**Kick-off: sewer inspection crawler**

Drain survey contractors buy through our dealers. They need a tethered, self-propelled camera crawler that goes down a manhole, drives along a main sewer and films its wall and joints. Dealers also do the repairs, so seals and electronics must come out with ordinary tools. Plan for 150 a year.

**In the pipe**
- Pipes of 300 to 600 mm. The lens gets within 20 mm of the pipe's centre line, set from the surface in 25 s or less.
- The camera looks all round, and at least 120 degrees away from straight ahead. The driver also sees the tether behind when backing out.
- At least 20 m/min, with 100 N of tether drag at 150 m. It crosses 20 mm steps, and holes up to 100 mm long on one side of the invert.
- The camera carries a further 0.5 kg, such as a laser or a sonde.

**In and out**
- At most 27 kg, and 700 mm long over its rigid parts, so that it turns into the pipe from a chamber. It hangs level on its lowering lines.
- A stuck crawler is pulled back by its tether with 2000 N.
- Gloved hands part tether and crawler without tools.

**Environment**
- IP68 at 10 m of water, -10 to 50 °C, in sewage and grit. A leak must show at the console before it does damage.

**Our reel, which stays**
- 120 V DC, 6 A at the most, through 150 m of 8 mm tether with 5.3 ohm in the supply loop. The crawler may draw 450 W.
- The tether has an aramid braid, two supply cores, a data pair and an earth core. The reel's insulation monitor must see a fault to any metal housing.

We mill, turn, assemble, pot and pressure-test in house. Our suppliers cast, mould, print, cut and bend sheet, weld, cut gears, harden, plate, anodise and populate boards.

# The design

## What a 300 mm pipe leaves

The wheels stand on a curved wall. With their outer edges 96 mm from the centre plane, the pipe's centre lies 126 mm above the wheels' contact plane in a 300 mm pipe, and 289 mm above it in a 600 mm pipe. The lens must cover that range to within 20 mm.

The other load cases:
- **Grip:** 100 N of drag on a 23 kg crawler needs a friction of 100 / (23 × 9.81) = 0.44. Weight is useful here.
- **Recovery:** 2000 N from tether to body.
- **Water:** 1 bar outside at 10 m, in case the inner charge is lost.
- **Crown strike:** the lift drives the carrier's front edge against the pipe.

## Main choices

| Question | Taken | Alternative | Why it loses |
|---|---|---|---|
| Running gear | six wheels, 138 mm apart | four wheels on the same 276 mm base | With one front wheel over a hole, the support ends level with the middle of the base. The centre of mass lies about 8 mm ahead of that, so the crawler tips in. With six wheels the support reaches 69 mm ahead |
| | | tracks | Grit packs under the belt, and a flat belt meets a round pipe only on its edge |
| Axle link | three small idlers in each span | one idler | Equal gears would be 72 mm over their teeth, in a body 60 mm high |
| Lift | scissor | parallel arms of 290 mm | From a 300 to a 600 mm pipe the head moves 72 mm along the pipe, which falsifies the distance logged for a defect. The scissor moves it under 3 mm |
| Body | brass | aluminium | About 0.8 litre of metal: nearly 5 kg lighter, so the friction needed rises to about 0.56 |

## Drive: two motors in a 76 mm room

Two 36 mm gear motors lie lengthwise, side by side, and fill 75 mm of the room's width. Each gives 5 N m at 110 rpm. A 16:24 bevel pair turns the front axle at 73 rpm, which is 27.6 m/min on 120 mm wheels. About 7 N m is left on each side after losses.

The drag asks 50 N × 0.06 m = 3 N m a side. Even at a friction of 0.8 the wheels slip at 5.4 N m, so the drive has no clutch.

Nine gears of module 1.5 with 23 teeth link each side's axles. If one wheel takes the 11 N m peak, the teeth carry 11 / 0.01725 = 640 N. On an 8 mm face that is about 160 MPa, so the gears are case-hardened. Each bevel pinion has a bearing of its own, which takes its thrust.

## Lift: the folded position sets the screw

The links work from 9 to 55 degrees and take the lens from 139 to 332 mm. Both pairs are divided 150:140 at the crossing, so the carrier stays level.

Carrier, head, tool and half the links weigh about 52 N. Folded, the crosshead needs 52 × 0.967 / tan 9° = 317 N. A Tr12 × 3 screw gives 375 N, and a clutch lets go at 0.6 N m, about 450 N. Folded, a 100 N gas spring takes about 55 N off the 317 N, as a reserve for friction.

At 55 degrees those 450 N become 665 N at the carrier. On its front edge this loads each upper roller with 710 N. The outer link then sees 710 × cos 55° × 140 mm / 499 mm³ = 114 MPa at its 28 mm waist, against a yield of about 210. At 18 mm, the width of its ends, it would see about 320 MPa. A crawler that leans strikes with one corner and loads one side's link more. If that link took it all, its waist would see 228 MPa, which is above yield. The share has still to be worked out, and the links may have to be thicker.

## Head: endless roll, 135 degrees of tilt

Roll is geared 20:60 and tilt 20:40, each from a 0.26 N m motor. That leaves about 0.7 and 0.45 N m. A 0.5 kg tool with its centre 40 mm ahead of the bezel needs 0.5 × 9.81 × 0.069 = 0.34 N m. Tolerance rings in both pinions slip at 0.4 N m when the head is struck.

Four M3 threads in the camera shell, two above and two below, take the tool's bracket. The bezel is only 2.5 mm thick, too thin for them. A tool within the bezel's outline and 80 mm long passes the fork by 1.6 mm at 120 degrees of tilt, so the carrier board stops the tilt there while a tool is on. The tilt takes its zero from a stop pin at 137 degrees, but such a tool meets the fork at 122. The zero must therefore be found with the tool off, and found again whenever the count is lost, as when the clutch slips.

A slip ring in the hollow spindle lets the roll go on endlessly. The camera's wires pass a hollow trunnion, and stop pins protect them. Lens and LEDs have separate panes with a black plate between, so the LEDs' light has no straight path to the lens.

## Water out, charge in

Body and carrier are two rooms, each filled to 0.5 bar and watched by a pressure sensor. A leak changes the reading. Each axle, and the roll spindle, has two seals back to back: one against the water, one against the charge.

The 4 mm bottom lid spans 76 mm. With the charge lost it sees 0.75 × 0.1 × (76/4)² = 27 MPa, against a yield of at least 120 for soft C360. The carrier lid is loaded harder: 2 mm of stainless over 68 mm sees 0.75 × 0.1 × (68/2)² = 87 MPa, against about 210.

## The 2000 N path

A cone wedges the aramid in the gland nut's taper. The pull then passes the connector shell, two M4 cross screws, a hinged tongue, a 12 mm pin and a clevis on three M6 screws.
- M4 screws, four shear planes: 2000 / (4 × 7.7 mm²) = 65 MPa.
- Upper M6 screw, which takes most of the pull: 2000 × 26/30 / 20.1 mm² = 86 MPa.
- Brass pin, bent between the prongs: 1000 N × 12.15 mm / 168 mm³ = 72 MPa, against at least 120.

Even the softest stainless screws, A2-50, yield at 210 MPa, or about 120 in shear.

## Pieces

At 150 a year, cutting from stock needs no tooling. The tyre is the exception, as it needs a mould.

| Pieces | Material | Process and what it asks |
|---|---|---|
| Body, side covers, bottom lid | brass C360, nickel-plated | milled; pocket corners for a 16 mm cutter |
| Axles, roll spindle | stainless 420 | turned; seal lands hardened and ground |
| Axle gears, idlers | 16MnCr5 | hobbed, case-hardened |
| Hubs; tyres | aluminium 6061; NBR | turned; moulded on |
| Links, guide plates, rails, shaft arms | stainless 304, 4 mm | laser-cut; pivot holes and slots machined |
| Carrier lid, hood | stainless 304 | laser-cut; hood bent |
| Carrier housing, nose, fork, shell, bezel | aluminium 6061 | milled, anodised |
| Screw block, crosshead, motor bulkhead | aluminium 6061 | milled |
| Roll and tilt gears | brass | turned, hobbed |
| Trunnions, seal carriers, shafts | stainless 304 | turned |
| Clevis, tongue, connector shell | stainless 304 | milled; shell turned |
| Gland nut, cross pin | brass, nickel-plated | turned |
| Rollers, screw steady | acetal | turned; milled |
| Circuit boards | FR4 | etched, reflowed |

Bought: motors, bevel pairs, bearings, seals, lead screw, gas spring, slip ring, cameras, converter, connectors and valves.

## Power and cables

At 450 W the crawler draws 4.7 A, and 120 - 4.7 × 5.3 = 95 V arrive. The converter takes 66 to 160 V and makes 24 V for the drives. The carrier has its own 12 V supply, so the picture doesn't hang on the drives' rail.

The tether's coiled tail plugs in under the hood. A 5.5 mm riser, coiled round the gas spring, follows the lift down to the deck. Earth lugs in carrier, body and tether connector serve the insulation monitor. The connector's lug lies in the tongue, under the resin, and the cross screws carry the earth on to the shell.

## Assembly and service

1. Axles, gears and covers go in from the sides, then the seal carriers.
2. Motors, converter and main board enter from below, and the lid closes.
3. Tail, lift drive and scissor go on the outside of the body.
4. Head, nose and carrier are built as one unit and hung between the rails.
5. Both rooms are charged and tested under water, and the wheels go on last.

A dealer changes an axle's seals by taking off one wheel and four screws. The control boards lie behind the bottom lid and the carrier lid. To free the tether, the crew opens the hood, slips the cable out of its holder, undoes the plug, lifts a sprung knob and draws the cross pin.

## Check against the brief

| Target | Verdict |
|---|---|
| Lens within 20 mm, 300 to 600 mm | met: 13 mm high at 300, on centre at 600 |
| Height change in 25 s | met: 124 mm at 7.5 mm/s is 17 s, plus a short creep at the ends |
| View all round, 120 degrees | met: endless roll, 135 degrees, or 120 with a tool on |
| Rear view | not shown: the camera in the hood looks straight back, but its field of view isn't fixed. In a 300 mm pipe the tether lies about 20 degrees below its axis at 0.5 m, and the lens must be chosen to take that in |
| 20 m/min with 100 N drag | speed and torque met: 27.6 m/min on the flat, about 23 in a 300 mm pipe, where the tyres run on their 100 mm shoulders; grip on greasy pipe to be tested |
| Steps and holes | belly clears 26 mm; one-sided holes met by geometry; climbing to be tested |
| 0.5 kg tool | lift met; roll has 0.36 N m and tilt 0.11 N m left for their seals' friction, to be tested; mounting met: four M3 threads in the camera shell, for a bracket made to suit the tool |
| 27 kg | met by estimate, 23 kg |
| 700 mm | met: 607 mm from bezel to gland nut |
| Hangs level | not assured: the centre of mass is only about 5 mm ahead of the rear eyes, so 23 × 5 / 222 = 0.5 kg of tether hanging from the tail pin tips it back. The guide plates must be lengthened and these eyes moved to the rear |
| 2000 N | screws and pin met; cone and aramid need a pull test |
| Tether off without tools | no tool needed; gloves to be tested: they draw the cross pin by a waisted knob 14.5 mm long, as a plain head 2.5 mm thick would give them little hold |
| IP68 at 10 m, -10 to 50 °C | to be tested |
| Leak warning | met for body, carrier and head; missed for rear camera and lift motor, which have no sensor; each needs a leak probe read by its control board, and it has to be worked out whether their plugs have pins free |
| 120 V, 450 W, earth monitoring | supply met; body, carrier and tether connector are earthed, but missed for head, rear camera and lift motor, which have no earth lead; each must get one, and for the head it has to be worked out whether the slip ring has a way free. All three run on 12 or 24 V, and the monitor can't see past a converter that isolates, so it has to be checked whether it sees their faults |
| Dealer repair | partly met: axle seals and control boards come out with ordinary tools; so do the lamps, whose rings stand out 4 mm with hexagons for a 22 mm spanner, where flatter ones would need a peg spanner. The gland nut does need one, and the rear camera and the tether connector are potted, so they don't come apart. Slip ring, limit switches and home switch are glued in, and need screwed holders or a glue that dealers can part. The nut can stay as it is, since the resin keeps it in the connector. May dealers change the camera whole, and send the tether in for a new connector? |

One misuse stays open. Lifting the crawler by its folded carrier pushes the screw with 18 kg × 9.81 × 6.1 = 1.1 kN. On its 25 degree angular contact bearing this thrust counts as 0.38 × 1.1 = 0.42 kN, against a rating of 0.6 kN static. The bearing carries a steady lift, but a jerk can dent it and has to be tested. Crews must use the lowering eyes.

The model below doesn't have the two leak probes, the last three earth leads, the longer guide plates and the partable mounts for slip ring and switches yet, and we can't release the crawler without them.

design.py (build123d, millimetres) builds the pieces and their assembly, and ends with product, the parts list, where each made piece names the folder of its shop programs. Its other words: bodies: what moves as one, the first standing still; joins: how the copies of a body hold; joints: a tree, each at 0 in the pose drawn; stops: copies that meet at the end of a range; loops: pins that close a linkage; couples: gears, screws, belts and cables; rolls: how it runs on the floor; springs: their two ends; cables: drawn only; order: each copy with the way it comes from, and how far; show: about six seconds of the product at work; along: threaded on before the wire is fixed; bends: pressed aside as the other moves; yearly: how many are made in a year; spec: the ratings, loads, sizes and flows of such a product; drives: what moves each axis; tools: tool points with their payload; unit: two parts of one bought reducer or screw. Part 1 of 4:

FILE: design.py
"""Six-wheel sewer inspection crawler with a scissor lift and a roll-and-tilt camera head. x to the right, y forward, z up."""
import math
from functools import cache

from build123d import *


# ---- Wheels and body. The body's origin is the middle of the middle axle.
WHEEL_D, WHEEL_IN, WHEEL_OUT, TREAD_FLAT, SHOULDER_DROP = 120, 70, 96, 9, 10
WHEEL_MID, LUGS, LUG_DEPTH, LUG_GAP = (WHEEL_IN + WHEEL_OUT) / 2, 24, 5, 5.5
HUB_D, HUB_RECESS, HUB_SEAT, HUB_FACE = 78, 60, 78, WHEEL_OUT - 4.3  # washer and screw lie flush in the hub
HUB_THREADS = [(23 * math.cos(a), 23 * math.sin(a)) for a in map(math.radians, (60, 180, 300))]
MODULE, TEETH = 1.5, 23  # nine equal gears a side
GEAR_STEP = MODULE * TEETH
AXLE_PITCH = 4 * GEAR_STEP
AXLES = (-AXLE_PITCH, 0, AXLE_PITCH)
IDLERS = tuple(k * GEAR_STEP for k in (-3, -2, -1, 1, 2, 3))
BODY_X, BODY_Y, BODY_Z, COVER_T, LID_T = 53, 182, 30, 5, 4
BODY_EDGE, UNDERCUT_Y, UNDERCUT_Z, PAD_X = 3, 12, 10, 28
SIDE_X = BODY_X + COVER_T
BOSS_X = SIDE_X + 3  # the covers' bosses keep the seal carriers' threads blind
ROOM_X, ROOM_Y, ROOM_R, CEILING, CEILING_REAR, CEILING_STEP = 38, 162, 8.5, 20, 16, -45
WALL_X, GEAR_ROOM_R, INNER_BEARING_X, OUTER_BEARING_X = 44, 19.5, 39, 54
TROUGH_X, TROUGH_TAIL, TROUGH_KINK, TROUGH_END, TROUGH_DEPTH, SEAM = 33, 17, -148, -55, 4, 0.3
SIDE_SCREW_Z = 26.5
GUIDE_SCREWS = [(k * GEAR_STEP, SIDE_SCREW_Z) for k in (1, 3)]
SIDE_SCREWS = [(k * GEAR_STEP, z) for k in (-3, -1, 1, 3) for z in (-SIDE_SCREW_Z, SIDE_SCREW_Z) if (k * GEAR_STEP, z) not in GUIDE_SCREWS] + [(y, z) for y in (-166, 166) for z in (-21, 21)]
LID_SCREWS = [(x, 44 * (k - 3.5)) for x in (-47, 47) for k in range(8)]
SPIGOT_D, FLANGE_D, FLANGE_X, CARRIER_PCD, CARRIER_END = 33, 48, 67, 41, HUB_SEAT - 0.5  # the greased gap to the hub keeps grit from the outer seal
CARRIER_SCREWS = [(a * CARRIER_PCD / 2 * math.sqrt(0.5), b * CARRIER_PCD / 2 * math.sqrt(0.5)) for a in (-1, 1) for b in (-1, 1)]
SEAL_X, SEAL_LAND, GEAR_KEY_X, HUB_KEY_X, BEVEL_KEY_X, BEVEL_HUB_X = 62, 14.99, 48.5, 84.5, 32.5, 27
IDLER_PIN_X, IDLER_PIN_FIT, IDLER_PIN_DEPTH = 39.5, 8.03, 3  # each pin stands on a shoulder in the body, and its end in the cover
MOTOR_X, MOTOR_Y, MOTOR_D, MOTOR_LONG, MOTOR_PCD, CAN_STEP = 19.5, 102, 36, 135, 28, 0.6
MOTOR_SCREWS = [(a * MOTOR_PCD / 2 * math.sqrt(0.5), b * MOTOR_PCD / 2 * math.sqrt(0.5)) for a in (-1, 1) for b in (-1, 1)]
BULKHEAD_T, BULKHEAD_SCREWS, MOTOR_SEAT, PLATE_SEAT = 6, (122, 136), 22.03, 21.03
SADDLE_Y, SADDLE_LONG, SADDLE_X, SADDLE_TIP, SADDLE_SEAT, SADDLE_SCREWS = -18, 16, 28, 7, 10, (4, 12)  # two saddles clamp the motors' tails to the ceiling
PINION_PLATE_T, PINION_PLATE_SCREWS, PINION_SHOULDER = 9.5, (-11, 2), 20.5
PINION_SEAT = 25.99  # K7 for a 6803 bearing with C3 clearance, as its inner ring is pressed on too
PINION_TEETH, CROWN_TEETH, BEVEL_FACE = 16, 24, 7
CROWN_HUB, CROWN_NOSE = 22, (15, 1.5)  # the bevel wheel's hub covers the key, and its nose bears on the bearing's inner ring
BOARD_Y, BOARD_STANDOFF, PCB_T = -100, 15, 1.6  # 29 mm are left under the board for plugs 18 high and the bends of their wires
BOARD_POSTS = [(x, y) for x in (-31, 31) for y in (-48, 48)]
MAIN_BOARD, CONVERTER, CONVERTER_Y = (72, 106), (61, 58, 12.7), -115
CONVERTER_SCREWS = [(x, y) for x in (-25.4, 25.4) for y in (-24.15, 24.15)]  # the half brick's standard pattern
MAIN_PLUGS = {"supply": (0, -45), "right": (-18, 45), "left": (18, 45), "limits": (0, 47), "lift": (25.5, -19), "bus": (-18, -45), "lamps": (18, -45)}
REED_X, REED_Z, REED_WIRE, VALVE_Z = -17, 26, (-9, 17), -16
LOW_LAMP, LOW_LAMP_WIRE = (14.5, 11), (11, 7.5)  # in the body's front, under the head: they light the invert
LAMP_ROOM, LAMP_DEPTH, LAMP_THREAD, LAMP_RING, LAMP_RELIEF, LAMP_HEX, WINDOW_T = 13.4, 13.5, 20, 5, 1.3, (22, 4), 2  # a screwed ring holds each glass on an O-ring
ENTRY_THREAD, ENTRY_LONG, ENTRY_SEAL, ENTRY_ROOM = 12, 6, 16, 21  # cable entries M12 x 1.5 to EN 60423, each on an O-ring

# ---- Scissor lift
PIVOT_Y, PIVOT_Z = -163, 43
LINK_LOW, LINK_HIGH, LINK_W, LINK_WAIST, LINK_T, CROSS_BAR_AT = 150, 140, 18, 28, 4, 24  # the lengths below and above the crossing, and the width there
INNER_X, OUTER_X, BRACKET_X, COLLAR_X = 33, 38, 43.3, 34
LIFT_POSE, LIFT_MIN, LIFT_MAX = 11, 9, 55
BRACKET_SCREW_X, BRACKET_SCREW_Y, FOOT_T = 46.5, 12.5, 3
GUIDE_X, ROLLER_D, SLOT_W, PLATE_T = 62, 12, 12.2, 4
BLOCK_Y, BLOCK_LONG, BLOCK_X, BLOCK_TOP, LEAD = -26.5, 36, 25, 15, 3
SCREW_SHOULDER, THRUST_FACE, THRUST_T, SCREW_NECK, SCREW_END = -4, -11.5, 5, -20.5, -25  # along the screw, from the block's front face
SCREW_LAND, SCREW_JOURNAL, SCREW_SEAL, SCREW_BEARING, THRUST_D, LIFT_PILOT = 8, 6, 16, 15, 14, 19  # the screw's seats lie within the 8.5 root of Tr12x3 to ISO 2904
DRUM_D, DRUM_REAR, DRUM_BORE = 14, -34, (6.03, 2.52)  # the lift's slip clutch
BELLOWS_D, BELLOWS_FOLDS, BELLOWS_WALL, CUFF_D, CUFF_LONG, CUFF_WALL = (13, 24), 18, 0.4, 18, 3, 0.8  # a bellows covers the screw on each side of the nut
STEADY_Y, STEADY_T, STEADY_FOOT, STEADY_SCREWS = 160, 3, (13, 4), [(-6.5, 8.5), (6.5, 8.5)]  # the bearing of the screw's front end
LOWERING_EYES = [(3, 62), (134, 77)]  # one on each side of the centre of mass
BLOCK_SCREWS = [(x, y) for x in (-20, 20) for y in (-5.5, -15.5)]
LIFT_MOTOR_SCREWS = [(x, z) for x in (-20.5, 20.5) for z in (-7, 7)]
STRUT_X, STRUT_FOOT, STRUT_T, STRUT_ARM = 3, (39.5, 31), 5.6, (-15.5, -9.5)  # the gas spring's lower eye, from the block's front face, and the arm that holds it
STRUT_EAR = STRUT_X - 3.1
CROSSHEAD_T, NUT_SCREW_X, PIN_X, PIN_FIT, ROLLER_BORE = 16, 16, 21, 8.03, 8.1
NUT_FLANGE, NUT_LONG, CROSSHEAD_ROOM = 3.5, 10.5, 13.5  # the front bellows folds into the crosshead
MAGNET, MAGNET_Z, MAGNET_DEPTH = 4, -8.5, 5  # the limit magnet lies under 1 mm of resin
LIFT_SOCKET, RISER_SOCKET, DECK_PLUG_Z, DECK_PLUG_LONG = (-24.5, -79), (24.5, -79), 39, 28  # sockets in the trough, with angled plugs
RISER_D, RISER_COIL_R, RISER_COIL, RISER_TURNS = 5.5, 11.5, (36, 112), 8  # the cable from carrier to body is coiled round the gas spring

# ---- Carrier. Its origin is the middle of the lid's rear edge.
DECK_X, DECK_T, HOUSING_Y, HOUSING_Z, CHIN_Y, CHIN_Z = 46, 2, 193, -33, 169, -91
TUNNEL_X, TUNNEL_Y, TUNNEL_Z = 17, (171.5, 190), -75  # the chin comes down over bellows and steady
VISOR_Y, VISOR_KINK, VISOR_X, DECK_NOTCH = 215, 185, 29, (22, 13)
DECK_SCREWS = [(s * x, y) for s in (-1, 1) for x, y in ((28.5, 12), (41, 66), (41, 138), (28, 188.5))]
BAY_X, BAY_Y, LEDGE_Z, BAY_FLOOR, BAY_BOSS = 34, (20, 181), -23, -30, 3.2  # the board touches only the bosses round its screws
CARRIER_BOARD, CARRIER_BOARD_Y = (66, 90), 84
BOARD_HOLES = [(x, y) for x in (-29.5, 29.5) for y in (-41, 41)]
CARRIER_PLUGS = {"coil": (-1.5, -38), "riser": (17, -38), "rear": (-17, -39), "left lamp": (-19, 39), "right lamp": (19, 39), "roll": (0, 39), "head": (0, 31), "home": (-12, 13), "modem": (-22, 6)}
PLUG_PEGS, PEG_Y = {"coil": (-2.36, 2.34), "riser": (0,)}, -1.74  # Micro-Fit 43045-0800 and 43045-0600: eight ways and six, so their leads can't be swapped
MODEM_Y, MODEM_POSTS, MODEM_STANDOFF = 158, (-29.5, 29.5), 12
EARTH_Y, BODY_EARTH = 141.5, (6, -62)  # the earth screws: two in the bay, and one in the body's ceiling
WELL_X, WELL_R, HOME, CARRIER_VALVE = 16, 5.2, (-15, -41), (-DECK_X, 177, -52)
SHAFT_Y, SHAFT_Z = -127, -44
HOOD_X, HOOD_T, HOOD_R, HOOD_REAR, HOOD_SKIRT, HOOD_FLAP, HOOD_NECK, HOOD_NOTCH = 45.7, 3, 3, -135.5, -15, -27, 38, (19.5, 28)
HOOD_HINGE, HINGE_PIN, HINGE_EAR, SKIRT_FRONT = (-4.5, -HOOD_T / 2), (3, 10), 4, -11.5
HOOD_OPEN, CLIP_T, HOLDER_T, HOLDER_FOOT = 143, 0.5, 11, -31  # the hood swings up until it lies on the lid's edge, and lays the tether's plug open
BLACK_SPACER = 11
CLIP_X = STRUT_X + 4.8 + BLACK_SPACER / 2
RAIL_SCREWS, RAIL_SCREW_Z, RAIL_SEAM = (56, 76, 152, 176), -20, 77
ARM_X, ARM_SCREWS = DECK_X - PLATE_T, [(-23, RAIL_SCREW_Z), (-8, RAIL_SCREW_Z), (11, -40)]
RAIL_HOLES = ARM_SCREWS + [(y, RAIL_SCREW_Z) for y in RAIL_SCREWS]
SOCKET_Z, SOCKET_SCREWS = -17.5, [(x, z) for x in (-10.5, 10.5) for z in (-10.5, 10.5)]
REAR_CAMERA, REAR_CAMERA_D, REAR_CAMERA_LONG, REAR_CAMERA_SCREWS = (-14, -25), 28, 14, [(-7, 3), (7, 3)]
COIL_EXIT, COIL_D, CLAMP_SCREWS = (33.5, -24), 7.5, [(23.5, -10.5), (23.5, -18)]
REAR_GLAND, RISER_TOP, GLAND_WAY = (-23.5, -16), (23.5, -16), 8.5
NOSE_T, NOSE_BOSS, SEAL_T = 24, 40, 7  # the boss holds the outer of two seals
LAMP, LAMP_EAR, LAMP_WIRE, LAMP_WAY, LAMP_WAY_TOP = (44.5, -87), 12, (40, -85), 5, (30, 177)  # the lamps lie outside the circle that the head sweeps
NOSE_SCREWS, NOSE_DOWEL = [(s * x, z) for s in (-1, 1) for x, z in ((40, -40), (29, -71))], (33, -60)

HEAD_MODULE, HEAD_PINION, ROLL_TEETH, TILT_TEETH = 0.8, 20, 60, 40
HEAD_Y, ROLL_Z, SMALL_MOTOR_D, SMALL_MOTOR_LONG, EAR = 301, -53, 16, 52, 11.5
ROLL_MOTOR_Z = ROLL_Z + HEAD_MODULE * (HEAD_PINION + ROLL_TEETH) / 2
TILT_IDLER_Y = -HEAD_MODULE * TILT_TEETH
TILT_MOTOR_Y = TILT_IDLER_Y - HEAD_MODULE * (HEAD_PINION + TILT_TEETH) / 2
FORK_REAR, FORK_ROOT, FORK_GAP, FORK_FLOOR, FORK_X, FORK_R, CAP_T = -73, -46, 21.5, 29.5, 36.5, 26.5, 2.5
CAP_SCREWS = [(y, s * z) for s in (-1, 1) for y, z in ((-64, 23.3), (-22, 23.3), (16.5, 16.5))]
SPINDLE_SCREWS = [(x, z) for x in (-9, 9) for z in (-12.5, 12.5)]
ROLL_LAND, ROLL_LAND_FROM = 21.99, 17.5
AIR_HOLE, AIR_GROOVE, AIR_GROOVE_END = (4, 8), (7, 3.5), 18.5  # diameter and distance from the roll axis: the carrier's charge passes the slip ring to the head
CLUTCH, CLUTCH_GROOVE = (2.2, 6.2), (2.8, 5.6)  # along the motor's shaft: the pinion, and the tolerance ring in it
CLUTCH_BORE = 4.05, 1.53  # diameter and flat, with room for glue
SHELL_X, SHELL_Z, SHELL_REAR, SHELL_FRONT, SHELL_R, SHELL_WALL, WINDOW_PLATE_T, BEZEL_T = 21, 25, -33, 22, 12, 6, 4.5, 2.5
BEZEL_FRONT = SHELL_FRONT + WINDOW_PLATE_T + BEZEL_T
TOOL_SCREWS = [(-7, -14), (7, -14)]  # threads in the shell's top and underside, for a tool's bracket
BEZEL_SCREWS, ZOOM_SCREWS = [(x, z) for x in (-15, 15) for z in (-19.3, 19.3)], [(-7, 0), (7, 0)]
TRUNNION_FLAT, STOP_R, STOP_ANGLE, SPREADER_T = 4.4, 12, 151.5, 2  # the tilt stops lie 2 degrees past its range
TRUNNION_D, TRUNNION_BORE, TRUNNION_KEY, TRUNNION_FLANGE, TRUNNION_GROOVE = 11.99, 6, 6.6, (16, 1.5), (9.7, 17, 19.1)
LENS_WAY, LENS_WINDOW, LED_Z, LED_PITCH, LED_SLOT, LED_WINDOW = 16.3, 11, 16.5, 4.6, (5.5, 2), 4.65  # lens and LEDs have windows of their own
HEAD_RING_HOLE, REAR_RING = 17, (23, 11)  # LED boards
HEAD_RING_WIRES, REAR_RING_WIRES = -12.4, -9.3

# ---- Tail. Its origin is the middle of the cross pin.
TAIL_Y, TAIL_Z = -219, 7
CLEVIS_FACE, CLEVIS_ROOT, CLEVIS_TOP, CLEVIS_FOOT, PRONG_X, PRONG_END, PRONG_LOW, TONGUE_X = -BODY_Y - TAIL_Y, 21, 13, -35, 24, -10, -14, 7
CLEVIS_SCREWS, PLUNGER_X, PIN_GROOVE = [(0, 4), (-18, -26), (18, -26)], -16.5, (7.6, 3.2)
PLUG_D, PLUG_Z, PLUG_NECK, PLUG_FRONT, PLUG_REAR, TONGUE_REAR = 36, -13.5, -17, -31, -72, -47
PLUG_SCREWS, FERRULE_AT, TONGUE_EARTH = [(-40, PLUG_Z - 9), (-40, PLUG_Z + 9)], (-33, 12), (-13, 12)
NUT_SEAT, NUT_END, ANCHOR_D, ANCHOR_LONG, ANCHOR_BORE = 4, 17, (8.2, 12.6), 16, 6.4  # the gland nut's taper, in which the cone wedges the tether's aramid
RELIEF_D, RELIEF_WIRE, RELIEF_PITCH, RELIEF_TURNS, TETHER_D = 20.5, 2, 6, 12, 8

# ---- The idlers' needle bearing, HK0808
NEEDLE_BEARING_BORE = 8  # shaft diameter, inside the needles
NEEDLE_BEARING_OD = 12  # outside diameter, once pressed in
NEEDLE_BEARING_L = 8  # width
NEEDLE_BEARING_NEEDLE = 1.5  # needle diameter
NEEDLE_BEARING_N = 15  # needles
NEEDLE_BEARING_WALL = 0.5  # cup wall

FINE = {ENTRY_THREAD: 1.5, LAMP_THREAD: 1}
PITCH = {2: 0.4, 2.5: 0.45, 3: 0.5, 4: 0.7, 5: 0.8, 6: 1, 8: 1.25, **FINE}  # ISO 261 threads
CLEAR = {2: 2.4, 2.5: 2.9, 3: 3.4, 4: 4.5, 5: 5.5, 6: 6.6}  # ISO 273 clearance holes
GROOVE = {2: (2.6, 1.55), 1.5: (2.1, 1.15)}  # width and depth for O-ring cord
TIGHT = 0.02  # seats of bearings and pins are N7 or P7
EDGE_BREAK = 0.3  # on the milled edges by which the crawler is carried and washed; they are drawn square
SIDES = (1, -1)
X, Y, Z = Vector(1, 0, 0), Vector(0, 1, 0), Vector(0, 0, 1)
DOWN, UP = (Align.CENTER, Align.CENTER, Align.MAX), (Align.CENTER, Align.CENTER, Align.MIN)
CUT, KEEP = Mode.SUBTRACT, Mode.INTERSECT


def cos(degrees):
    return math.cos(math.radians(degrees))


def sin(degrees):
    return math.sin(math.radians(degrees))


def foot_y(angle):
    """Where the crosshead stands at that angle of the links."""
    return PIVOT_Y + 2 * LINK_LOW * cos(angle)


def roller_y(angle):
    """Where the upper rollers stand in the carrier."""
    return SHAFT_Y + 2 * LINK_HIGH * cos(angle)


REEDS = [foot_y(angle) + CROSSHEAD_T / 2 - MAGNET_DEPTH + MAGNET / 2 for angle in (LIFT_MIN, LIFT_MAX)]  # 3.3 mT at the slots' ends: a switch of 1 to 2 mT closes 5 to 7 mm before
HOME_MAGNET = (HOME[0], ROLL_Z - HOME[1])  # in the roll gear
TILT_STOPS = [(STOP_R * cos(STOP_ANGLE), s * STOP_R * sin(STOP_ANGLE)) for s in SIDES]


# ================================================================ Sketches and features that many pieces use
def outline(*corners):
    """A polygon; a third number rounds that corner."""
    with BuildSketch(mode=Mode.PRIVATE) as sketch:
        points = [c[:2] for c in corners]
        turn = sum(a[0] * b[1] - a[1] * b[0] for a, b in zip(points, points[1:] + points[:1]))
        Polygon(*(points if turn > 0 else points[::-1]), align=None)
        for corner in corners:
            if len(corner) > 2:
                fillet(sketch.vertices().sort_by_distance((*corner[:2], 0))[0], corner[2])
    return sketch.sketch


def both(*corners):
    """The right half of a symmetric polygon, and its mirror image."""
    return outline(*corners, *[(-c[0], *c[1:]) for c in corners[::-1]])


def oblong(u0, u1, v0, v1, r=0):
    return outline(*[(u, v, r) if r else (u, v) for u, v in ((u0, v0), (u1, v0), (u1, v1), (u0, v1))])


def disc(d, u=0, v=0):
    with BuildSketch(mode=Mode.PRIVATE) as sketch:
        with Locations((u, v)):
            Circle(d / 2)
    return sketch.sketch


def hull(circles, grow=0):
    """The taut outline round circles (u, v, r), given anticlockwise."""
    rims = []
    for (u0, v0, r0), (u1, v1, r1) in zip(circles, circles[1:] + circles[:1]):
        rims.append(math.degrees(math.atan2(v1 - v0, u1 - u0) - math.acos((r0 - r1) / math.hypot(u1 - u0, v1 - v0))))
    on = lambda c, a: (c[0] + (c[2] + grow) * cos(a), c[1] + (c[2] + grow) * sin(a))
    with BuildSketch(mode=Mode.PRIVATE) as sketch:
        with BuildLine():
            for k, circle in enumerate(circles):
                ThreePointArc(on(circle, rims[k - 1]), on(circle, rims[k - 1] + (rims[k] - rims[k - 1]) % 360 / 2), on(circle, rims[k]))
                Line(on(circle, rims[k]), on(circles[(k + 1) % len(circles)], rims[k]))
        make_face()
    return sketch.sketch


def corners_of(u0, u1, v0, v1, r):
    return [(u0 + r, v0 + r, r), (u1 - r, v0 + r, r), (u1 - r, v1 - r, r), (u0 + r, v1 - r, r)]


def prism(sketch, axis, start, end, mode=Mode.ADD):
    """Extrudes a sketch along an axis. Its coordinates are (y, z), (x, z) or (x, y)."""
    plane = {"x": Plane.YZ.offset(start), "y": Plane.XZ.offset(-start), "z": Plane.XY.offset(start)}[axis]
    extrude(sketch.moved(plane.location), abs(end - start), dir={"x": X, "y": Y, "z": Z}[axis] * math.copysign(1, end - start), mode=mode)


def turned(*corners, mode=Mode.ADD):
    """Revolves a profile of (diameter, z) about z."""
    revolve(outline(*[(c[0] / 2, *c[1:]) for c in corners]).moved(Plane.XZ.location), Axis.Z, mode=mode)


def bores(spots, out, *steps, lead=0):
    """Stepped holes (diameter, depth) into a face that looks along out, with a lead-in."""
    with Locations(*[Plane(spot, z_dir=out) for spot in spots]):
        for d, depth in steps:
            Cylinder(d / 2, depth, align=DOWN, mode=CUT)
        if lead:
            Cone(steps[0][0] / 2, steps[0][0] / 2 + lead, lead, align=DOWN, mode=CUT)


def tapped(spots, out, size, grip):
    """Blind threads for screws that enter by grip, with room for the tap's lead."""
    spare = math.ceil(15 * PITCH[size]) / 10
    bores(spots, out, (size, grip + spare), (round(size - PITCH[size], 1), grip + 2 * spare + 0.1))


def sunk(spots, out, size, depth):
    """Holes for ISO 10642 countersunk screws."""
    bores(spots, out, (CLEAR[size], depth), lead=(2.24 * size - CLEAR[size]) / 2)


def seal_groove(path, cord, axis, face, inward):
    width, depth = GROOVE[cord]
    with BuildSketch(mode=Mode.PRIVATE) as groove:
        add(hull(path, width / 2))
        add(hull(path, -width / 2), mode=CUT)
    prism(groove.sketch, axis, face, face + inward * depth, CUT)


def keyway(z, length, width, floor):
    """A closed DIN 6885 keyway on the +x side of a shaft."""
    prism(hull([(0, z + s * (length - width) / 2, width / 2) for s in (-1, 1)]), "x", floor, floor + width, CUT)


def d_bore(d, flat):
    """A bore with a flat on its +x side, that far from the axis."""
    with BuildSketch(mode=Mode.PRIVATE) as sketch:
        Circle(d / 2)
        add(oblong(flat, d, -d, d), mode=CUT)
    return sketch.sketch


def flank(module, teeth, backlash):
    """Points (radius, half angle) of a 20 degree involute from its foot to the tip."""
    r, base = module * teeth / 2, module * teeth / 2 * cos(20)
    involute = lambda radius: math.degrees(math.sqrt(max((radius / base) ** 2 - 1, 0)) - math.acos(min(base / radius, 1)))
    foot = max(base, r - 1.25 * module)
    return [(at, 90 / teeth - math.degrees(backlash / 2 / r) + involute(r) - involute(at)) for at in (foot, (foot + r + module) / 2, r + module)]


@cache
def gear_outline(module, teeth, backlash):
    side, root = flank(module, teeth, backlash), module * (teeth / 2 - 1.25)
    on = lambda radius, angle: (radius * cos(angle), radius * sin(angle))
    with BuildSketch(mode=Mode.PRIVATE) as sketch:
        with BuildLine():
            for k in range(teeth):
                mid, foot = 360 / teeth * k, side[0][1]
                for s in SIDES:
                    ThreePointArc(*[on(radius, mid + s * half) for radius, half in side])
                    if side[0][0] > root:
                        Line(on(root, mid + s * foot), on(side[0][0], mid + s * foot))
                ThreePointArc(*[on(side[2][0], mid + s * side[2][1]) for s in (-1, 0, 1)])
                ThreePointArc(on(root, mid + foot), on(root, mid + 180 / teeth), on(root, mid + 360 / teeth - foot))
        make_face()
    return sketch.sketch


def seam(z, start, end):
    """The centre seam of deck and clevis is scribed, and each is one piece"""
    prism(outline((0, z - SEAM), (SEAM, z), (-SEAM, z)), "y", start, end, CUT)


# ================================================================ Body and wheel drives
SIDE_SEAL = corners_of(-161, 161, -22, 22, 8)
LID_SEAL = corners_of(-ROOM_X - 2.5, ROOM_X + 2.5, -ROOM_Y - 2.5, ROOM_Y + 2.5, ROOM_R + 2.5)
LAMP_CORE, LAMP_LEDGE = LAMP_THREAD - PITCH[LAMP_THREAD], LAMP_RING + WINDOW_T + 0.05
BACKLASH, HEAD_BACKLASH = 0.06, 0.04  # off each gear's teeth


def lamp_seat(x, face, z):
    """The lamp's room, a ledge with the O-ring's groove, and the ring's thread, in a face that looks forward."""
    bores([(x, face, z)], Y, (LAMP_THREAD, LAMP_RING + 0.5), (LAMP_CORE, LAMP_LEDGE), (LAMP_ROOM, LAMP_DEPTH))
    width, depth = GROOVE[1.5]
    with BuildSketch(mode=Mode.PRIVATE) as groove:
        with Locations((x, z)):
            Circle(LAMP_CORE / 2)
            Circle(LAMP_CORE / 2 - width, mode=CUT)
    prism(groove.sketch, "y", face - LAMP_LEDGE, face - LAMP_LEDGE - depth, CUT)


def body_outline(undercut):
    low = [(BODY_Y - UNDERCUT_Y, -BODY_Z), (BODY_Y, UNDERCUT_Z)] if undercut else [(BODY_Y, -BODY_Z)]
    return both(*low, (BODY_Y, BODY_Z - BODY_EDGE), (BODY_Y - BODY_EDGE, BODY_Z))


def make_body():
    with BuildPart() as body:
        prism(body_outline(True), "x", -BODY_X, BODY_X)
        prism(body_outline(False), "x", -PAD_X, PAD_X)  # pads for the clevis and the fill valve
        prism(both((TROUGH_TAIL - 1, -BODY_Y - 2), (TROUGH_X, TROUGH_KINK, 9), (TROUGH_X, TROUGH_END, 9)), "z", BODY_Z, BODY_Z - TROUGH_DEPTH, CUT)
        seam(BODY_Z - TROUGH_DEPTH, -BODY_Y, TROUGH_KINK)
        prism(oblong(-ROOM_X, ROOM_X, -ROOM_Y, ROOM_Y, ROOM_R), "z", -BODY_Z, CEILING_REAR, CUT)
        prism(oblong(-ROOM_X, ROOM_X, CEILING_STEP, ROOM_Y, ROOM_R), "z", CEILING_REAR, CEILING, CUT)
        bores([(REED_X, y, CEILING) for y in REEDS], -Z, (20, REED_Z - CEILING))  # the limit switches lie 10 from their magnet
        for s in SIDES:
            prism(hull([(y, 0, GEAR_ROOM_R) for y in AXLES[::2]]), "x", s * BODY_X, s * WALL_X, CUT)
            bores([(s * WALL_X, y, 0) for y in AXLES], s * X, (21 - TIGHT, WALL_X - INNER_BEARING_X), (18, WALL_X - ROOM_X), lead=0.3)
            bores([(s * WALL_X, y, 0) for y in IDLERS], s * X, (8 - TIGHT, WALL_X - IDLER_PIN_X), (5, WALL_X - ROOM_X), lead=0.3)
            lamp_seat(s * LOW_LAMP[0], BODY_Y, LOW_LAMP[1])
            bores([(s * LOW_LAMP_WIRE[0], BODY_Y, LOW_LAMP_WIRE[1])], Y, (3, BODY_Y - ROOM_Y))
            tapped([(s * BODY_X, y, z) for y, z in SIDE_SCREWS + GUIDE_SCREWS], s * X, 4, 7)
            tapped([(s * BRACKET_SCREW_X, PIVOT_Y + k * BRACKET_SCREW_Y, BODY_Z) for k in SIDES], Z, 4, 7)
        tapped([(x, y, -BODY_Z) for x, y in LID_SCREWS], -Z, 4, 6)
        tapped([(x, BLOCK_Y + y, BODY_Z) for x, y in BLOCK_SCREWS], Z, 4, 5)
        tapped([(x, STEADY_Y + y, BODY_Z) for x, y in STEADY_SCREWS], Z, 4, 6)
        tapped([(0, y, CEILING) for y in BULKHEAD_SCREWS], -Z, 4, 5)
        tapped([(x, BOARD_Y + y, CEILING_REAR) for x, y in BOARD_POSTS], -Z, 3, 6)
        tapped([(x, CONVERTER_Y + y, CEILING_REAR) for x, y in CONVERTER_SCREWS] + [(*BODY_EARTH, CEILING_REAR)], -Z, 3, 5)
        tapped([(0, SADDLE_Y + y, CEILING) for y in SADDLE_SCREWS], -Z, 3, 5)
        tapped([(x, -BODY_Y, TAIL_Z + z) for x, z in CLEVIS_SCREWS], -Y, 6, 11)
        bores([(*spot, BODY_Z) for spot in (LIFT_SOCKET, RISER_SOCKET)], Z, (ENTRY_ROOM, TROUGH_DEPTH), (ENTRY_SEAL, TROUGH_DEPTH + GROOVE[1.5][1]), (ENTRY_THREAD, BODY_Z - CEILING_REAR))
        bores([(0, BODY_Y, VALVE_Z)], Y, (8, 10), (6.8, BODY_Y - ROOM_Y))
    return body.part


def make_side_cover():
    """Lies with its inner face on z = 0, x along the crawler. The idler pins locate it."""
    boss = BOSS_X - BODY_X
    with BuildPart() as cover:
        prism(body_outline(True), "z", 0, COVER_T)
        with Locations(*[(y, 0) for y in AXLES]):
            Cylinder(FLANGE_D / 2, boss, align=UP)
        seal_groove(SIDE_SEAL, 2, "z", 0, 1)
        bores([(y, 0, boss) for y in AXLES], Z, (SPIGOT_D, boss), lead=0.5)
        tapped([(y + a, b, boss) for y in AXLES for a, b in CARRIER_SCREWS], Z, 3, 4)
        bores([(y, z, COVER_T) for y, z in SIDE_SCREWS + GUIDE_SCREWS], Z, (CLEAR[4], COVER_T))
        bores([(y, 0, 0) for y in IDLERS], -Z, (IDLER_PIN_FIT, IDLER_PIN_DEPTH), lead=0.3)
    return cover.part


def make_bottom_lid():
    with BuildPart() as lid:
        prism(oblong(-BODY_X, BODY_X, UNDERCUT_Y - BODY_Y, BODY_Y - UNDERCUT_Y, 6), "z", -LID_T, 0)
        seal_groove(LID_SEAL, 2, "z", 0, -1)
        sunk([(x, y, -LID_T) for x, y in LID_SCREWS], -Z, 4, LID_T)
    return lid.part


def make_seal_carrier():
    """Like all pieces on an axle, it is dimensioned along z from the crawler's centre plane."""
    spigot, ring = SPIGOT_D - 0.03, BODY_X + 1.4
    with BuildPart() as carrier:
        turned((28.6, BODY_X), (spigot - 1, BODY_X), (spigot, BODY_X + 0.5), (spigot, ring), (30.7, ring), (30.7, ring + 2.1), (spigot, ring + 2.1), (spigot, BOSS_X),
               (46, BOSS_X), (46, BOSS_X + 2), (FLANGE_D, BOSS_X + 2), (FLANGE_D, FLANGE_X - 0.5), (FLANGE_D - 1, FLANGE_X), (32, FLANGE_X),
               (32, CARRIER_END - 0.5), (31, CARRIER_END), (27, CARRIER_END), (26, CARRIER_END - 0.5), (26, SEAL_X), (23, SEAL_X), (23, SEAL_X - 0.8), (28 - TIGHT, SEAL_X - 0.8), (28 - TIGHT, BODY_X + 0.3))
        bores([(a, b, FLANGE_X) for a, b in CARRIER_SCREWS], Z, (3.2, FLANGE_X - BOSS_X))
    return carrier.part


def axle(inner_end):
    """Its land for the seals is induction hardened and ground."""
    seat, end = 11.99, HUB_FACE - 0.5
    clip = [(seat, BEVEL_HUB_X - 1.1), (11.5, BEVEL_HUB_X - 1.1), (11.5, BEVEL_HUB_X), (seat, BEVEL_HUB_X)] if inner_end < BEVEL_HUB_X else []
    with BuildPart() as shaft:
        turned((0, inner_end), (seat - 1, inner_end), (seat, inner_end + 0.5), *clip, (seat, BODY_X), (18, BODY_X), (18, OUTER_BEARING_X), (SEAL_LAND, OUTER_BEARING_X),
               (SEAL_LAND, HUB_SEAT - 1), (14.2, HUB_SEAT), (11.97, HUB_SEAT), (11.97, end - 0.5), (11, end), (0, end))
        tapped([(0, 0, end)], Z, 5, 10)
        keyway(GEAR_KEY_X - 1, 10, 4, 3.5)
        keyway(HUB_KEY_X, 12, 4, 3.5)
        if clip:
            keyway(BEVEL_KEY_X, 10, 4, 3.5)
    return shaft.part


def make_axle():
    return axle(INNER_BEARING_X)


def make_drive_axle():
    return axle(BEVEL_HUB_X - 3)


def gear_keyway():
    """Its corners are round for the quench."""
    return outline((0, -2), (8, -2, 0.5), (8, 2, 0.5), (0, 2))


def make_axle_gear():
    with BuildPart() as gear:
        prism(gear_outline(MODULE, TEETH, BACKLASH), "z", WALL_X + 0.5, BODY_X - 0.5)
        turned((0, WALL_X), (17, WALL_X), (17, BODY_X), (0, BODY_X))
        bores([(0, 0, BODY_X)], Z, (12.01, BODY_X - WALL_X), lead=0.3)
        prism(gear_keyway(), "z", WALL_X, BODY_X, CUT)
    return gear.part


def make_idler():
    with BuildPart() as gear:
        prism(gear_outline(MODULE, TEETH, BACKLASH), "z", WALL_X + 0.5, BODY_X - 0.5)
        turned((0, WALL_X + 0.1), (17, WALL_X + 0.1), (17, BODY_X - 0.1), (0, BODY_X - 0.1))
        bores([(0, 0, BODY_X - 0.1)], Z, (12 - TIGHT, BODY_X - WALL_X), lead=0.3)
    return gear.part


def make_hub():
    face = WHEEL_OUT
    with BuildPart() as hub:
        turned((12.6, HUB_SEAT), (HUB_RECESS, HUB_SEAT), (HUB_RECESS, WHEEL_IN), (HUB_D, WHEEL_IN), (HUB_D, face), (25, face), (24, face - 0.5), (24, HUB_FACE), (12, HUB_FACE), (12, HUB_SEAT + 0.3))
        prism(oblong(0, 7.8, -2, 2), "z", HUB_SEAT, HUB_FACE, CUT)
        bores([(x, y, face) for x, y in HUB_THREADS], Z, (6, 12), (5, face - HUB_SEAT))  # threads for a larger wheel
    return hub.part


def make_tyre():
    """Its origin is its middle."""
    half = WHEEL_OUT - WHEEL_MID

    def tread(d):
        return (HUB_D, -half), (d - 2, -half), (d, 1 - half), (d, TREAD_FLAT - half), (d - 2 * SHOULDER_DROP, half - 1), (d - 2 * SHOULDER_DROP - 3, half), (HUB_D, half)

    with BuildPart() as tyre:
        turned(*tread(WHEEL_D))
        with BuildSketch():
            with PolarLocations(WHEEL_D / 2 - 10, LUGS, 180 / LUGS):
                Rectangle(22, LUG_GAP)
        extrude(amount=half, both=True, mode=CUT)
        turned(*tread(WHEEL_D - 2 * LUG_DEPTH))
    return tyre.part


def make_bulkhead():
    """Its origin is between the two gearbox faces. It fits between the walls of the room."""
    with BuildPart() as bulkhead:
        prism(oblong(0.05 - ROOM_X, ROOM_X - 0.05, -17, CEILING, 2), "y", 0, BULKHEAD_T)
        prism(oblong(-5, 5, 9, CEILING), "y", BULKHEAD_T, BULKHEAD_SCREWS[1] + 4 - MOTOR_Y)
        bores([(REED_WIRE[0], BULKHEAD_T, REED_WIRE[1])], Y, (3, BULKHEAD_T))
        bores([(0, BULKHEAD_T, z) for z in PINION_PLATE_SCREWS], Y, (4, BULKHEAD_T))
        for s in SIDES:
            bores([(s * MOTOR_X, 0, 0)], -Y, (MOTOR_SEAT, 2.8), (PLATE_SEAT, BULKHEAD_T), lead=0.3)
            sunk([(s * MOTOR_X + a, BULKHEAD_T, b) for a, b in MOTOR_SCREWS], Y, 3, BULKHEAD_T)
        bores([(0, y - MOTOR_Y, CEILING) for y in BULKHEAD_SCREWS], Z, (4.2, 11))
    return bulkhead.part


def make_motor_saddle():
    """The upper one, whose back lies on the ceiling; the lower one is the same, turned over. The motors' axes lie in z = 0."""
    with BuildPart() as saddle:
        prism(oblong(-SADDLE_X, SADDLE_X, SADDLE_TIP, CEILING), "y", 0, SADDLE_LONG)
        bores([(s * MOTOR_X, 0, 0) for s in SIDES], -Y, (MOTOR_D - CAN_STEP, SADDLE_LONG))
        bores([(0, y, CEILING) for y in SADDLE_SCREWS], Z, (6, CEILING - SADDLE_SEAT), (CLEAR[3], CEILING))
    return saddle.part


def make_window_ring():
    """Its hexagon seats on z = 0, with the O-ring squeezed by a fifth and the glass just free of its ledge. The bore flares for the light."""
    (flats, high), relief = LAMP_HEX, LAMP_CORE - 0.4
    with BuildPart() as part:
        add(hexagon(flats, high, 14))
        turned((0, 0), (24, 0), (24, high - 0.5), (23, high), (0, high), mode=KEEP)  # the corners stay within the nose's outline
        turned((14, -LAMP_RING), (relief, -LAMP_RING), (relief, 0.3 - LAMP_RING), (LAMP_THREAD, 1 - LAMP_RING), (LAMP_THREAD, -LAMP_RELIEF), (relief, -LAMP_RELIEF), (relief, 0), (14, 0))
        turned((0, -LAMP_RING), (14.5, -LAMP_RING), (16, 0), (19, high), (0, high), mode=CUT)
    return part.part


def make_pinion_plate():
    """Holds a ball bearing close behind each bevel pinion's teeth. Its spigots enter the bulkhead in line with the motors; its rear face is y = 0."""
    with BuildPart() as plate:
        with BuildSketch(mode=Mode.PRIVATE) as face:
            add(oblong(-MOTOR_X, MOTOR_X, -16.5, 8))
            with Locations(*[(s * MOTOR_X, 0) for s in SIDES]):
                Circle(16.5)
            fillet([v for v in face.vertices() if abs(v.Y - 8) < 0.01], 3.2)
        prism(face.sketch, "y", 0, PINION_PLATE_T)
        for s in SIDES:
            with Locations(Plane((s * MOTOR_X, 0, 0), z_dir=-Y)):
                Cylinder((PLATE_SEAT - 0.05) / 2, 3, align=UP)
            bores([(s * MOTOR_X, PINION_PLATE_T, 0)], Y, (PINION_SEAT, 5), (22, 5.5), (18, PINION_PLATE_T + 3), lead=0.3)
        sunk([(0, PINION_PLATE_T, z) for z in PINION_PLATE_SCREWS], Y, 4, PINION_PLATE_T)
    return plate.part


def board(size, holes, pegs=()):
    with BuildPart() as pcb:
        prism(oblong(-size[0] / 2, size[0] / 2, -size[1] / 2, size[1] / 2, 3), "z", 0, PCB_T)
        bores([(x, y, PCB_T) for x, y in holes], Z, (3.2, PCB_T))
        for x, y in pegs:
            bores([(x, y, PCB_T)], Z, (3, PCB_T))
    return pcb.part


def make_main_board():
    return board(MAIN_BOARD, BOARD_POSTS)


def make_carrier_board():
    """With holes for the pegs of its two right-angle plugs."""
    return board(CARRIER_BOARD, BOARD_HOLES, [(CARRIER_PLUGS[name][0] + x, CARRIER_PLUGS[name][1] + PEG_Y) for name, pegs in PLUG_PEGS.items() for x in pegs])


def make_head_ring():
    with BuildPart() as pcb:
        prism(hull(SHELL_ROOM, -0.2), "z", 0, PCB_T)
        bores([(0, 0, PCB_T)], Z, (HEAD_RING_HOLE, PCB_T))
    return pcb.part


def make_rear_ring():
    return ring(*REAR_RING[::-1], PCB_T)


# ================================================================ Lift
def make_lift_bracket():
    """Its origin is on the pivot, in the lug's inner face."""
    foot = BODY_Z - PIVOT_Z
    with BuildPart() as bracket:
        prism(oblong(-5, 8.5, -16.5, 16.5, 2), "z", foot, foot + FOOT_T)
        prism(outline((-8, foot), (8, foot), (8, 8, 7.9), (-8, 8, 7.9)), "x", 0, PLATE_T)
        bores([(PLATE_T, 0, 0)], X, (8, PLATE_T), lead=0.3)
        bores([(BRACKET_SCREW_X - BRACKET_X, s * BRACKET_SCREW_Y, foot + FOOT_T) for s in SIDES], Z, (CLEAR[4], FOOT_T))
    return bracket.part


def link(*holes):
    """Widest at the crossing, where a load on the carrier's front bends it most."""
    waist = LINK_LOW, 0, LINK_WAIST / 2
    with BuildPart() as bar:
        prism(hull([(0, 0, LINK_W / 2), waist, (LINK_LOW + LINK_HIGH, 0, LINK_W / 2), waist]), "z", 0, LINK_T)
        for at, d in ((0, 10), (LINK_LOW + LINK_HIGH, 10), *holes):
            bores([(at, 0, LINK_T)], Z, (d, LINK_T))
    return bar.part


def make_outer_link():
    return link((LINK_LOW, 10), (CROSS_BAR_AT, CLEAR[4]))


def make_inner_link():
    return link((LINK_LOW, 6))


def shaft(d, half, *steps, thread=None):
    """A cross shaft along z, with thicker steps (diameter, half length) toward its middle, and tapped ends."""
    end = [(0, half), (d - 1, half), (d, half - 0.5)]
    for step, shoulder in steps:
        end += [(end[-1][0], shoulder), (step - 0.6, shoulder), (step, shoulder - 0.3)]
    with BuildPart() as rod:
        turned(*end, *[(a, -z) for a, z in end[::-1]])
        for s in SIDES if thread else ():
            tapped([(0, 0, s * half)], s * Z, thread, 9)
    return rod.part


def make_base_shaft():
    """The collar at its right end is set off by a groove, and is one piece with it"""
    with BuildPart() as rod:
        add(shaft(7.96, BRACKET_X + PLATE_T, (10, OUTER_X - 0.2), thread=4))
        turned((9.2, COLLAR_X - 1), (11, COLLAR_X - 1), (11, COLLAR_X), (9.2, COLLAR_X), mode=CUT)
    return rod.part


def make_cross_bar():
    return shaft(8, OUTER_X, thread=4)


def make_upper_shaft():
    return shaft(7.96, ARM_X, thread=5)


def make_roller_shaft():
    return shaft(7.96, DECK_X + PLATE_T, (9.97, OUTER_X + LINK_T), (12, OUTER_X))


def roller(long):
    with BuildPart() as wheel:
        turned((ROLLER_BORE, -long), (15, -long), (15, 0), (ROLLER_D, 0), (ROLLER_D, PLATE_T - 0.3), (ROLLER_D - 1, PLATE_T + 0.2), (ROLLER_BORE, PLATE_T + 0.2))
    return wheel.part


def make_lower_roller():
    return roller(GUIDE_X - OUTER_X - 0.4)


def make_upper_roller():
    return roller(DECK_X - OUTER_X - LINK_T - 0.4)


def make_guide_plate():
    with BuildPart() as plate:
        prism(outline((-6, 28, 4), (19, 28, 4), (27, 19.5, 4), (110, 19.5, 4), (117, 28, 4), (148, 28, 4), (148, 98, 14), (89, 93, 12), (-6, 77, 8)), "z", 0, PLATE_T)
        prism(hull([(foot_y(LIFT_MAX) + 0.1, PIVOT_Z, SLOT_W / 2), (foot_y(LIFT_MIN) - 0.1, PIVOT_Z, SLOT_W / 2)]), "z", 0, PLATE_T, CUT)
        bores([(y, z, PLATE_T) for y, z in GUIDE_SCREWS], Z, (CLEAR[4], PLATE_T))
        bores([(y, z, PLATE_T) for y, z in LOWERING_EYES], Z, (10, PLATE_T))
    return plate.part

def make_rail():
    """The seam across its top edge is a nick, and the rail is one piece"""
    top = -13
    with BuildPart() as rail:
        prism(outline((-30, top, 4), (RAIL_SEAM - 1, top), (RAIL_SEAM, top - 1), (RAIL_SEAM + 1, top), (184, top, 5), (184, -28, 5), (162, -57, 8), (22, -57, 8), (-30, -27, 4)), "z", 0, PLATE_T)
        prism(hull([(roller_y(LIFT_MAX) - 1, SHAFT_Z, SLOT_W / 2), (roller_y(LIFT_MIN) + 1, SHAFT_Z, SLOT_W / 2)]), "z", 0, PLATE_T, CUT)
        bores([(y, z, PLATE_T) for y, z in RAIL_HOLES], Z, (4.3, PLATE_T))
    return rail.part


def make_shaft_arm():
    """Carries the upper shaft from the rail. The hood lies on its upper edge and hinges in its ear."""
    (hinge_y, hinge_z), rear, foot, toe = HOOD_HINGE, SHAFT_Y - 9, SHAFT_Z - 9, HOUSING_Z - 0.5
    with BuildPart() as arm:
        prism(outline((rear, HOOD_SKIRT, 1), (hinge_y - HINGE_EAR, HOOD_SKIRT, 2), (hinge_y - HINGE_EAR, hinge_z + HINGE_EAR, 3.9), (hinge_y + HINGE_EAR, hinge_z + HINGE_EAR, 3.9), (hinge_y + HINGE_EAR, toe, 1),
                      (17, toe, 2), (17, -47, 5), (-23, -47, 20), (SHAFT_Y + 16, -32, 4), (SHAFT_Y + 8, foot, 8), (rear, foot, 8)), "z", 0, PLATE_T)
        bores([(y, z, PLATE_T) for y, z in ARM_SCREWS], Z, (4, PLATE_T))
        bores([(SHAFT_Y, SHAFT_Z, PLATE_T)], Z, (5.2, PLATE_T))
        bores([(*HOOD_HINGE, PLATE_T)], Z, (HINGE_PIN[0] + 0.2, PLATE_T))
    return arm.part


def make_screw_block():
    """Its origin is on the lead screw, in the front face. Its arm reaches over bellows and crosshead to the gas spring's eye."""
    foot, (eye_y, eye_z) = BODY_Z - PIVOT_Z, STRUT_FOOT
    seal, thrust = CUFF_LONG - SCREW_SHOULDER, BLOCK_LONG + THRUST_FACE
    with BuildPart() as block:
        prism(oblong(-BLOCK_X, BLOCK_X, -BLOCK_LONG, 0), "z", foot, BLOCK_TOP)
        prism(outline((-BLOCK_LONG, 0), (0, 0), (0, eye_z - 8, 5.2), (eye_y + 7, eye_z - 7, 6.5), (eye_y + 7, eye_z + 7, 6.5), (-4, eye_z + 5, 8), (-14, BLOCK_TOP, 5.2), (-BLOCK_LONG, BLOCK_TOP)), "x", *STRUT_ARM)
        prism(disc(12, eye_y, eye_z), "x", STRUT_ARM[1], STRUT_EAR)
        prism(disc(CUFF_D), "y", 0, CUFF_LONG)
        tapped([(STRUT_EAR, eye_y, eye_z)], X, 5, 6)
        bores([(0, CUFF_LONG, 0)], Y, (SCREW_SEAL, seal), (SCREW_BEARING - TIGHT / 2, seal + 5), (12.5, seal + 5.5), (7, CUFF_LONG - THRUST_FACE), lead=0.3)  # shaft seal, and the angular contact bearing that takes the push
        bores([(0, -BLOCK_LONG, 0)], -Y, (22.6, GROOVE[1.5][1]), (LIFT_PILOT, thrust - 3), (THRUST_D + 0.05, thrust))  # O-ring, motor and clutch, and the thrust bearing that takes the pull
        bores([(x, y, BLOCK_TOP) for x, y in BLOCK_SCREWS], Z, (8, BLOCK_TOP - foot - 20), (CLEAR[4], BLOCK_TOP - foot))
        tapped([(x, -BLOCK_LONG, z) for x, z in LIFT_MOTOR_SCREWS], -Y, 3, 5)
    return block.part


def make_clutch_drum():
    """Along z from the block's front face. The motor's flatted shaft slides in; the drum slips on its tolerance ring at 0.6 N m, when the carrier meets the pipe."""
    front = SCREW_END + CLUTCH[1] - CLUTCH[0]
    with BuildPart() as drum:
        turned((0, DRUM_REAR), (DRUM_D, DRUM_REAR), (DRUM_D, front - 0.3), (DRUM_D - 0.6, front), (0, front))
        bores([(0, 0, front)], Z, (10, front - SCREW_END + 0.5), lead=0.3)
        prism(d_bore(*DRUM_BORE), "z", DRUM_REAR, front, CUT)
    return drum.part


def make_screw_steady():
    """The plain bearing of the screw's front end, with a spigot for the bellows. Its origin is on the screw, at the spigot's root."""
    foot, r, (long, high) = BODY_Z - PIVOT_Z, BELLOWS_D[1] / 2, STEADY_FOOT
    with BuildPart() as steady:
        prism(both((r, foot), (r, r, r - 0.5)), "y", 0, STEADY_T)
        prism(oblong(-r, r, foot, foot + high), "y", STEADY_T, long)
        prism(disc(CUFF_D), "y", -CUFF_LONG, 0)
        bores([(0, -CUFF_LONG, 0)], -Y, (ROLLER_BORE, CUFF_LONG + STEADY_T), lead=0.5)
        bores([(x, y, foot + high) for x, y in STEADY_SCREWS], Z, (CLEAR[4], high))
    return steady.part


def make_crosshead():
    half, face = INNER_X - 0.2, CROSSHEAD_T / 2
    with BuildPart() as head:
        prism(both((18, -12), (half, -8), (half, 8), (18, 12)), "y", -face, face)
        prism(oblong(-CROSSHEAD_ROOM, CROSSHEAD_ROOM, -12, 12), "y", NUT_LONG - face, face, CUT)
        bores([(0, -face, 0)], -Y, (CUFF_D + 0.02, NUT_LONG), lead=0.3)
        tapped([(s * NUT_SCREW_X, -face, 0) for s in SIDES], -Y, 3, 6.5)
        for s in SIDES:
            bores([(s * half, 0, 0)], s * X, (PIN_FIT, half - PIN_X + 0.6), lead=0.3)
        bores([(REED_X, face, MAGNET_Z)], Y, (MAGNET, MAGNET_DEPTH))
    return head.part


# ================================================================ Carrier
BAY_SEAL = corners_of(-BAY_X - 2.3, BAY_X + 2.3, BAY_Y[0] - 2.3, BAY_Y[1] + 2.3, 8.8)
ROLL_ROOM = [(0, ROLL_Z, 26), (11, ROLL_MOTOR_Z + 5, 5), (-11, ROLL_MOTOR_Z + 5, 5)]
ROLL_SEAL = [(x, z, r + 2.3) for x, z, r in ROLL_ROOM]
BAY_BOSSES = sorted({CARRIER_BOARD_Y + y for _, y in BOARD_HOLES} | {EARTH_Y, MODEM_Y})


def lamp_way(s):
    """Top and foot of the slanted hole that takes a lamp's wires from the bay down through the chin."""
    x, y = LAMP_WAY_TOP
    return Vector(s * x, y, BAY_FLOOR), Vector(s * LAMP_WIRE[0], y, LAMP_WIRE[1])


def make_housing():
    top, tip = -DECK_T, MODEM_POSTS[1] - BAY_BOSS
    bosses = [corner for y in BAY_BOSSES for corner in ((BAY_X, y - BAY_BOSS, 4.2), (tip, y - BAY_BOSS, 3), (tip, y + BAY_BOSS, 3), (BAY_X, y + BAY_BOSS, 4.2))]
    with BuildPart() as housing:
        prism(oblong(-DECK_X, DECK_X, 0, HOUSING_Y), "z", HOUSING_Z, top)
        prism(both((DECK_X, CHIN_Z, 6), (DECK_X, HOUSING_Z)), "y", CHIN_Y, HOUSING_Y)
        prism(both((DECK_X, CHIN_Y), (DECK_X, TUNNEL_Y[0]), (TUNNEL_X, TUNNEL_Y[0]), (TUNNEL_X, TUNNEL_Y[1], 5.2)), "z", CHIN_Z, TUNNEL_Z, CUT)
        prism(oblong(-BAY_X, BAY_X, *BAY_Y, 6.5), "z", top, LEDGE_Z, CUT)
        prism(both((BAY_X, BAY_Y[0], 6.5), *bosses, (BAY_X, BAY_Y[1], 6.5)), "z", LEDGE_Z, BAY_FLOOR, CUT)
        seal_groove(BAY_SEAL, 1.5, "z", top, -1)
        tapped([(x, y, top) for x, y in DECK_SCREWS], Z, 3, 6)
        tapped([(x, CARRIER_BOARD_Y + y, LEDGE_Z) for x, y in BOARD_HOLES], Z, 3, 4.5)
        tapped([(x, y, LEDGE_Z) for x in MODEM_POSTS for y in (EARTH_Y, MODEM_Y)], Z, 3, 6)
        prism(hull([(s * WELL_X, BAY_Y[1] - WELL_R, WELL_R) for s in SIDES]), "z", BAY_FLOOR, ROLL_Z - 4, CUT)  # the slip ring's leads rise beside the motor
        bores([(HOME[0], HOUSING_Y, HOME[1])], Y, (4, HOUSING_Y - BAY_Y[1] + 1))
        bores([CARRIER_VALVE], -X, (8, 10), (6.8, DECK_X - WELL_X))
        bores([(0, HOUSING_Y, ROLL_Z)], Y, (26 - TIGHT, 7.2), (22, 8), (7, 17), lead=0.3)
        bores([(0, HOUSING_Y, ROLL_Z + AIR_HOLE[1])], Y, (AIR_HOLE[0], HOUSING_Y - BAY_Y[1] + 1))
        bores([(0, HOUSING_Y, ROLL_MOTOR_Z)], Y, (SMALL_MOTOR_D + 0.05, HOUSING_Y - BAY_Y[1]), lead=0.3)
        bores([(x, HOUSING_Y, z) for x, z in NOSE_SCREWS], Y, (CLEAR[4], HOUSING_Y - CHIN_Y))
        for s in SIDES:
            tapped([(s * DECK_X, y, RAIL_SCREW_Z) for y in RAIL_SCREWS], s * X, 4, 6)
            tapped([(s * EAR, HOUSING_Y, ROLL_MOTOR_Z)], Y, 2.5, 4)
            head, foot = lamp_way(s)
            slant = (head - foot).normalized()
            bores([(foot.X, HOUSING_Y, foot.Z)], Y, (LAMP_WAY, HOUSING_Y - foot.Y + 3))
            bores([head + slant], slant, (LAMP_WAY, (head - foot).length))
            bores([(s * NOSE_DOWEL[0], HOUSING_Y, NOSE_DOWEL[1])], Y, (3 - TIGHT, 6.6), lead=0.3)
        bores([(0, 0, SOCKET_Z)], -Y, (16, GROOVE[1.5][1]), (12, BAY_Y[0]))
        tapped([(x, 0, SOCKET_Z + z) for x, z in SOCKET_SCREWS], -Y, 3, 5)
        glands = [(x, 0, z) for x, z in (REAR_GLAND, RISER_TOP)]
        tapped(glands, -Y, ENTRY_THREAD, ENTRY_LONG)
        bores(glands, -Y, (ENTRY_SEAL, GROOVE[1.5][1]), (GLAND_WAY, BAY_Y[0]))
    return housing.part


def make_carrier_lid():
    with BuildPart() as lid:
        prism(both((DECK_NOTCH[0], DECK_NOTCH[1], 1), (DECK_NOTCH[0], 0, 1), (DECK_X, 0, 1), (DECK_X, VISOR_KINK, 8), (VISOR_X, VISOR_Y, 8)), "z", -DECK_T, 0)
        bores([(x, y, 0) for x, y in DECK_SCREWS], Z, (CLEAR[3], DECK_T))
    return lid.part


def hood_skirt():
    """A side of the hood, below the bend, in (y, z)."""
    return oblong(SHAFT_Y - 9, SKIRT_FRONT, HOOD_SKIRT, -HOOD_T - HOOD_R)


def hood_flap():
    """The hood's rear flap, below the bend, in (x, z)."""
    top, wing, (cam, _), (exit_x, exit_z) = -HOOD_T - HOOD_R, ARM_X - 0.5, REAR_CAMERA, COIL_EXIT
    return outline((HOOD_NECK, top), (HOOD_NECK, -9.5), (wing, -9.5), (wing, HOOD_FLAP), (exit_x + 5, HOOD_FLAP), (exit_x + 5, exit_z + 5, 4.9), (exit_x - 5, exit_z + 5, 4.9), (exit_x - 5, HOOD_FLAP),
                   (cam + 12, HOOD_FLAP), (cam + 9, -32, 2), (cam - 9, -32, 2), (cam - 12, HOOD_FLAP), (-wing, HOOD_FLAP), (-wing, -9.5), (-HOOD_NECK, -9.5), (-HOOD_NECK, top))


def hood_top():
    """The flat between the three bends, in (x, y). A hinge pin is welded into the notch at each front corner."""
    side, rear, cheek = HOOD_X - HOOD_T - HOOD_R, HOOD_REAR + HOOD_T + HOOD_R, ARM_X - 0.3
    pin_x, pin_y = DECK_X - HINGE_PIN[1], HOOD_HINGE[0] - HINGE_PIN[0] / 2
    return both((HOOD_NECK, rear), (HOOD_NECK, rear + 2), (side, rear + 2), (side, SKIRT_FRONT + 2), (cheek, SKIRT_FRONT + 2), (cheek, pin_y), (pin_x, pin_y), (pin_x, -0.5),
                (HOOD_NOTCH[0], -0.5), (HOOD_NOTCH[0], -HOOD_NOTCH[1], 2))
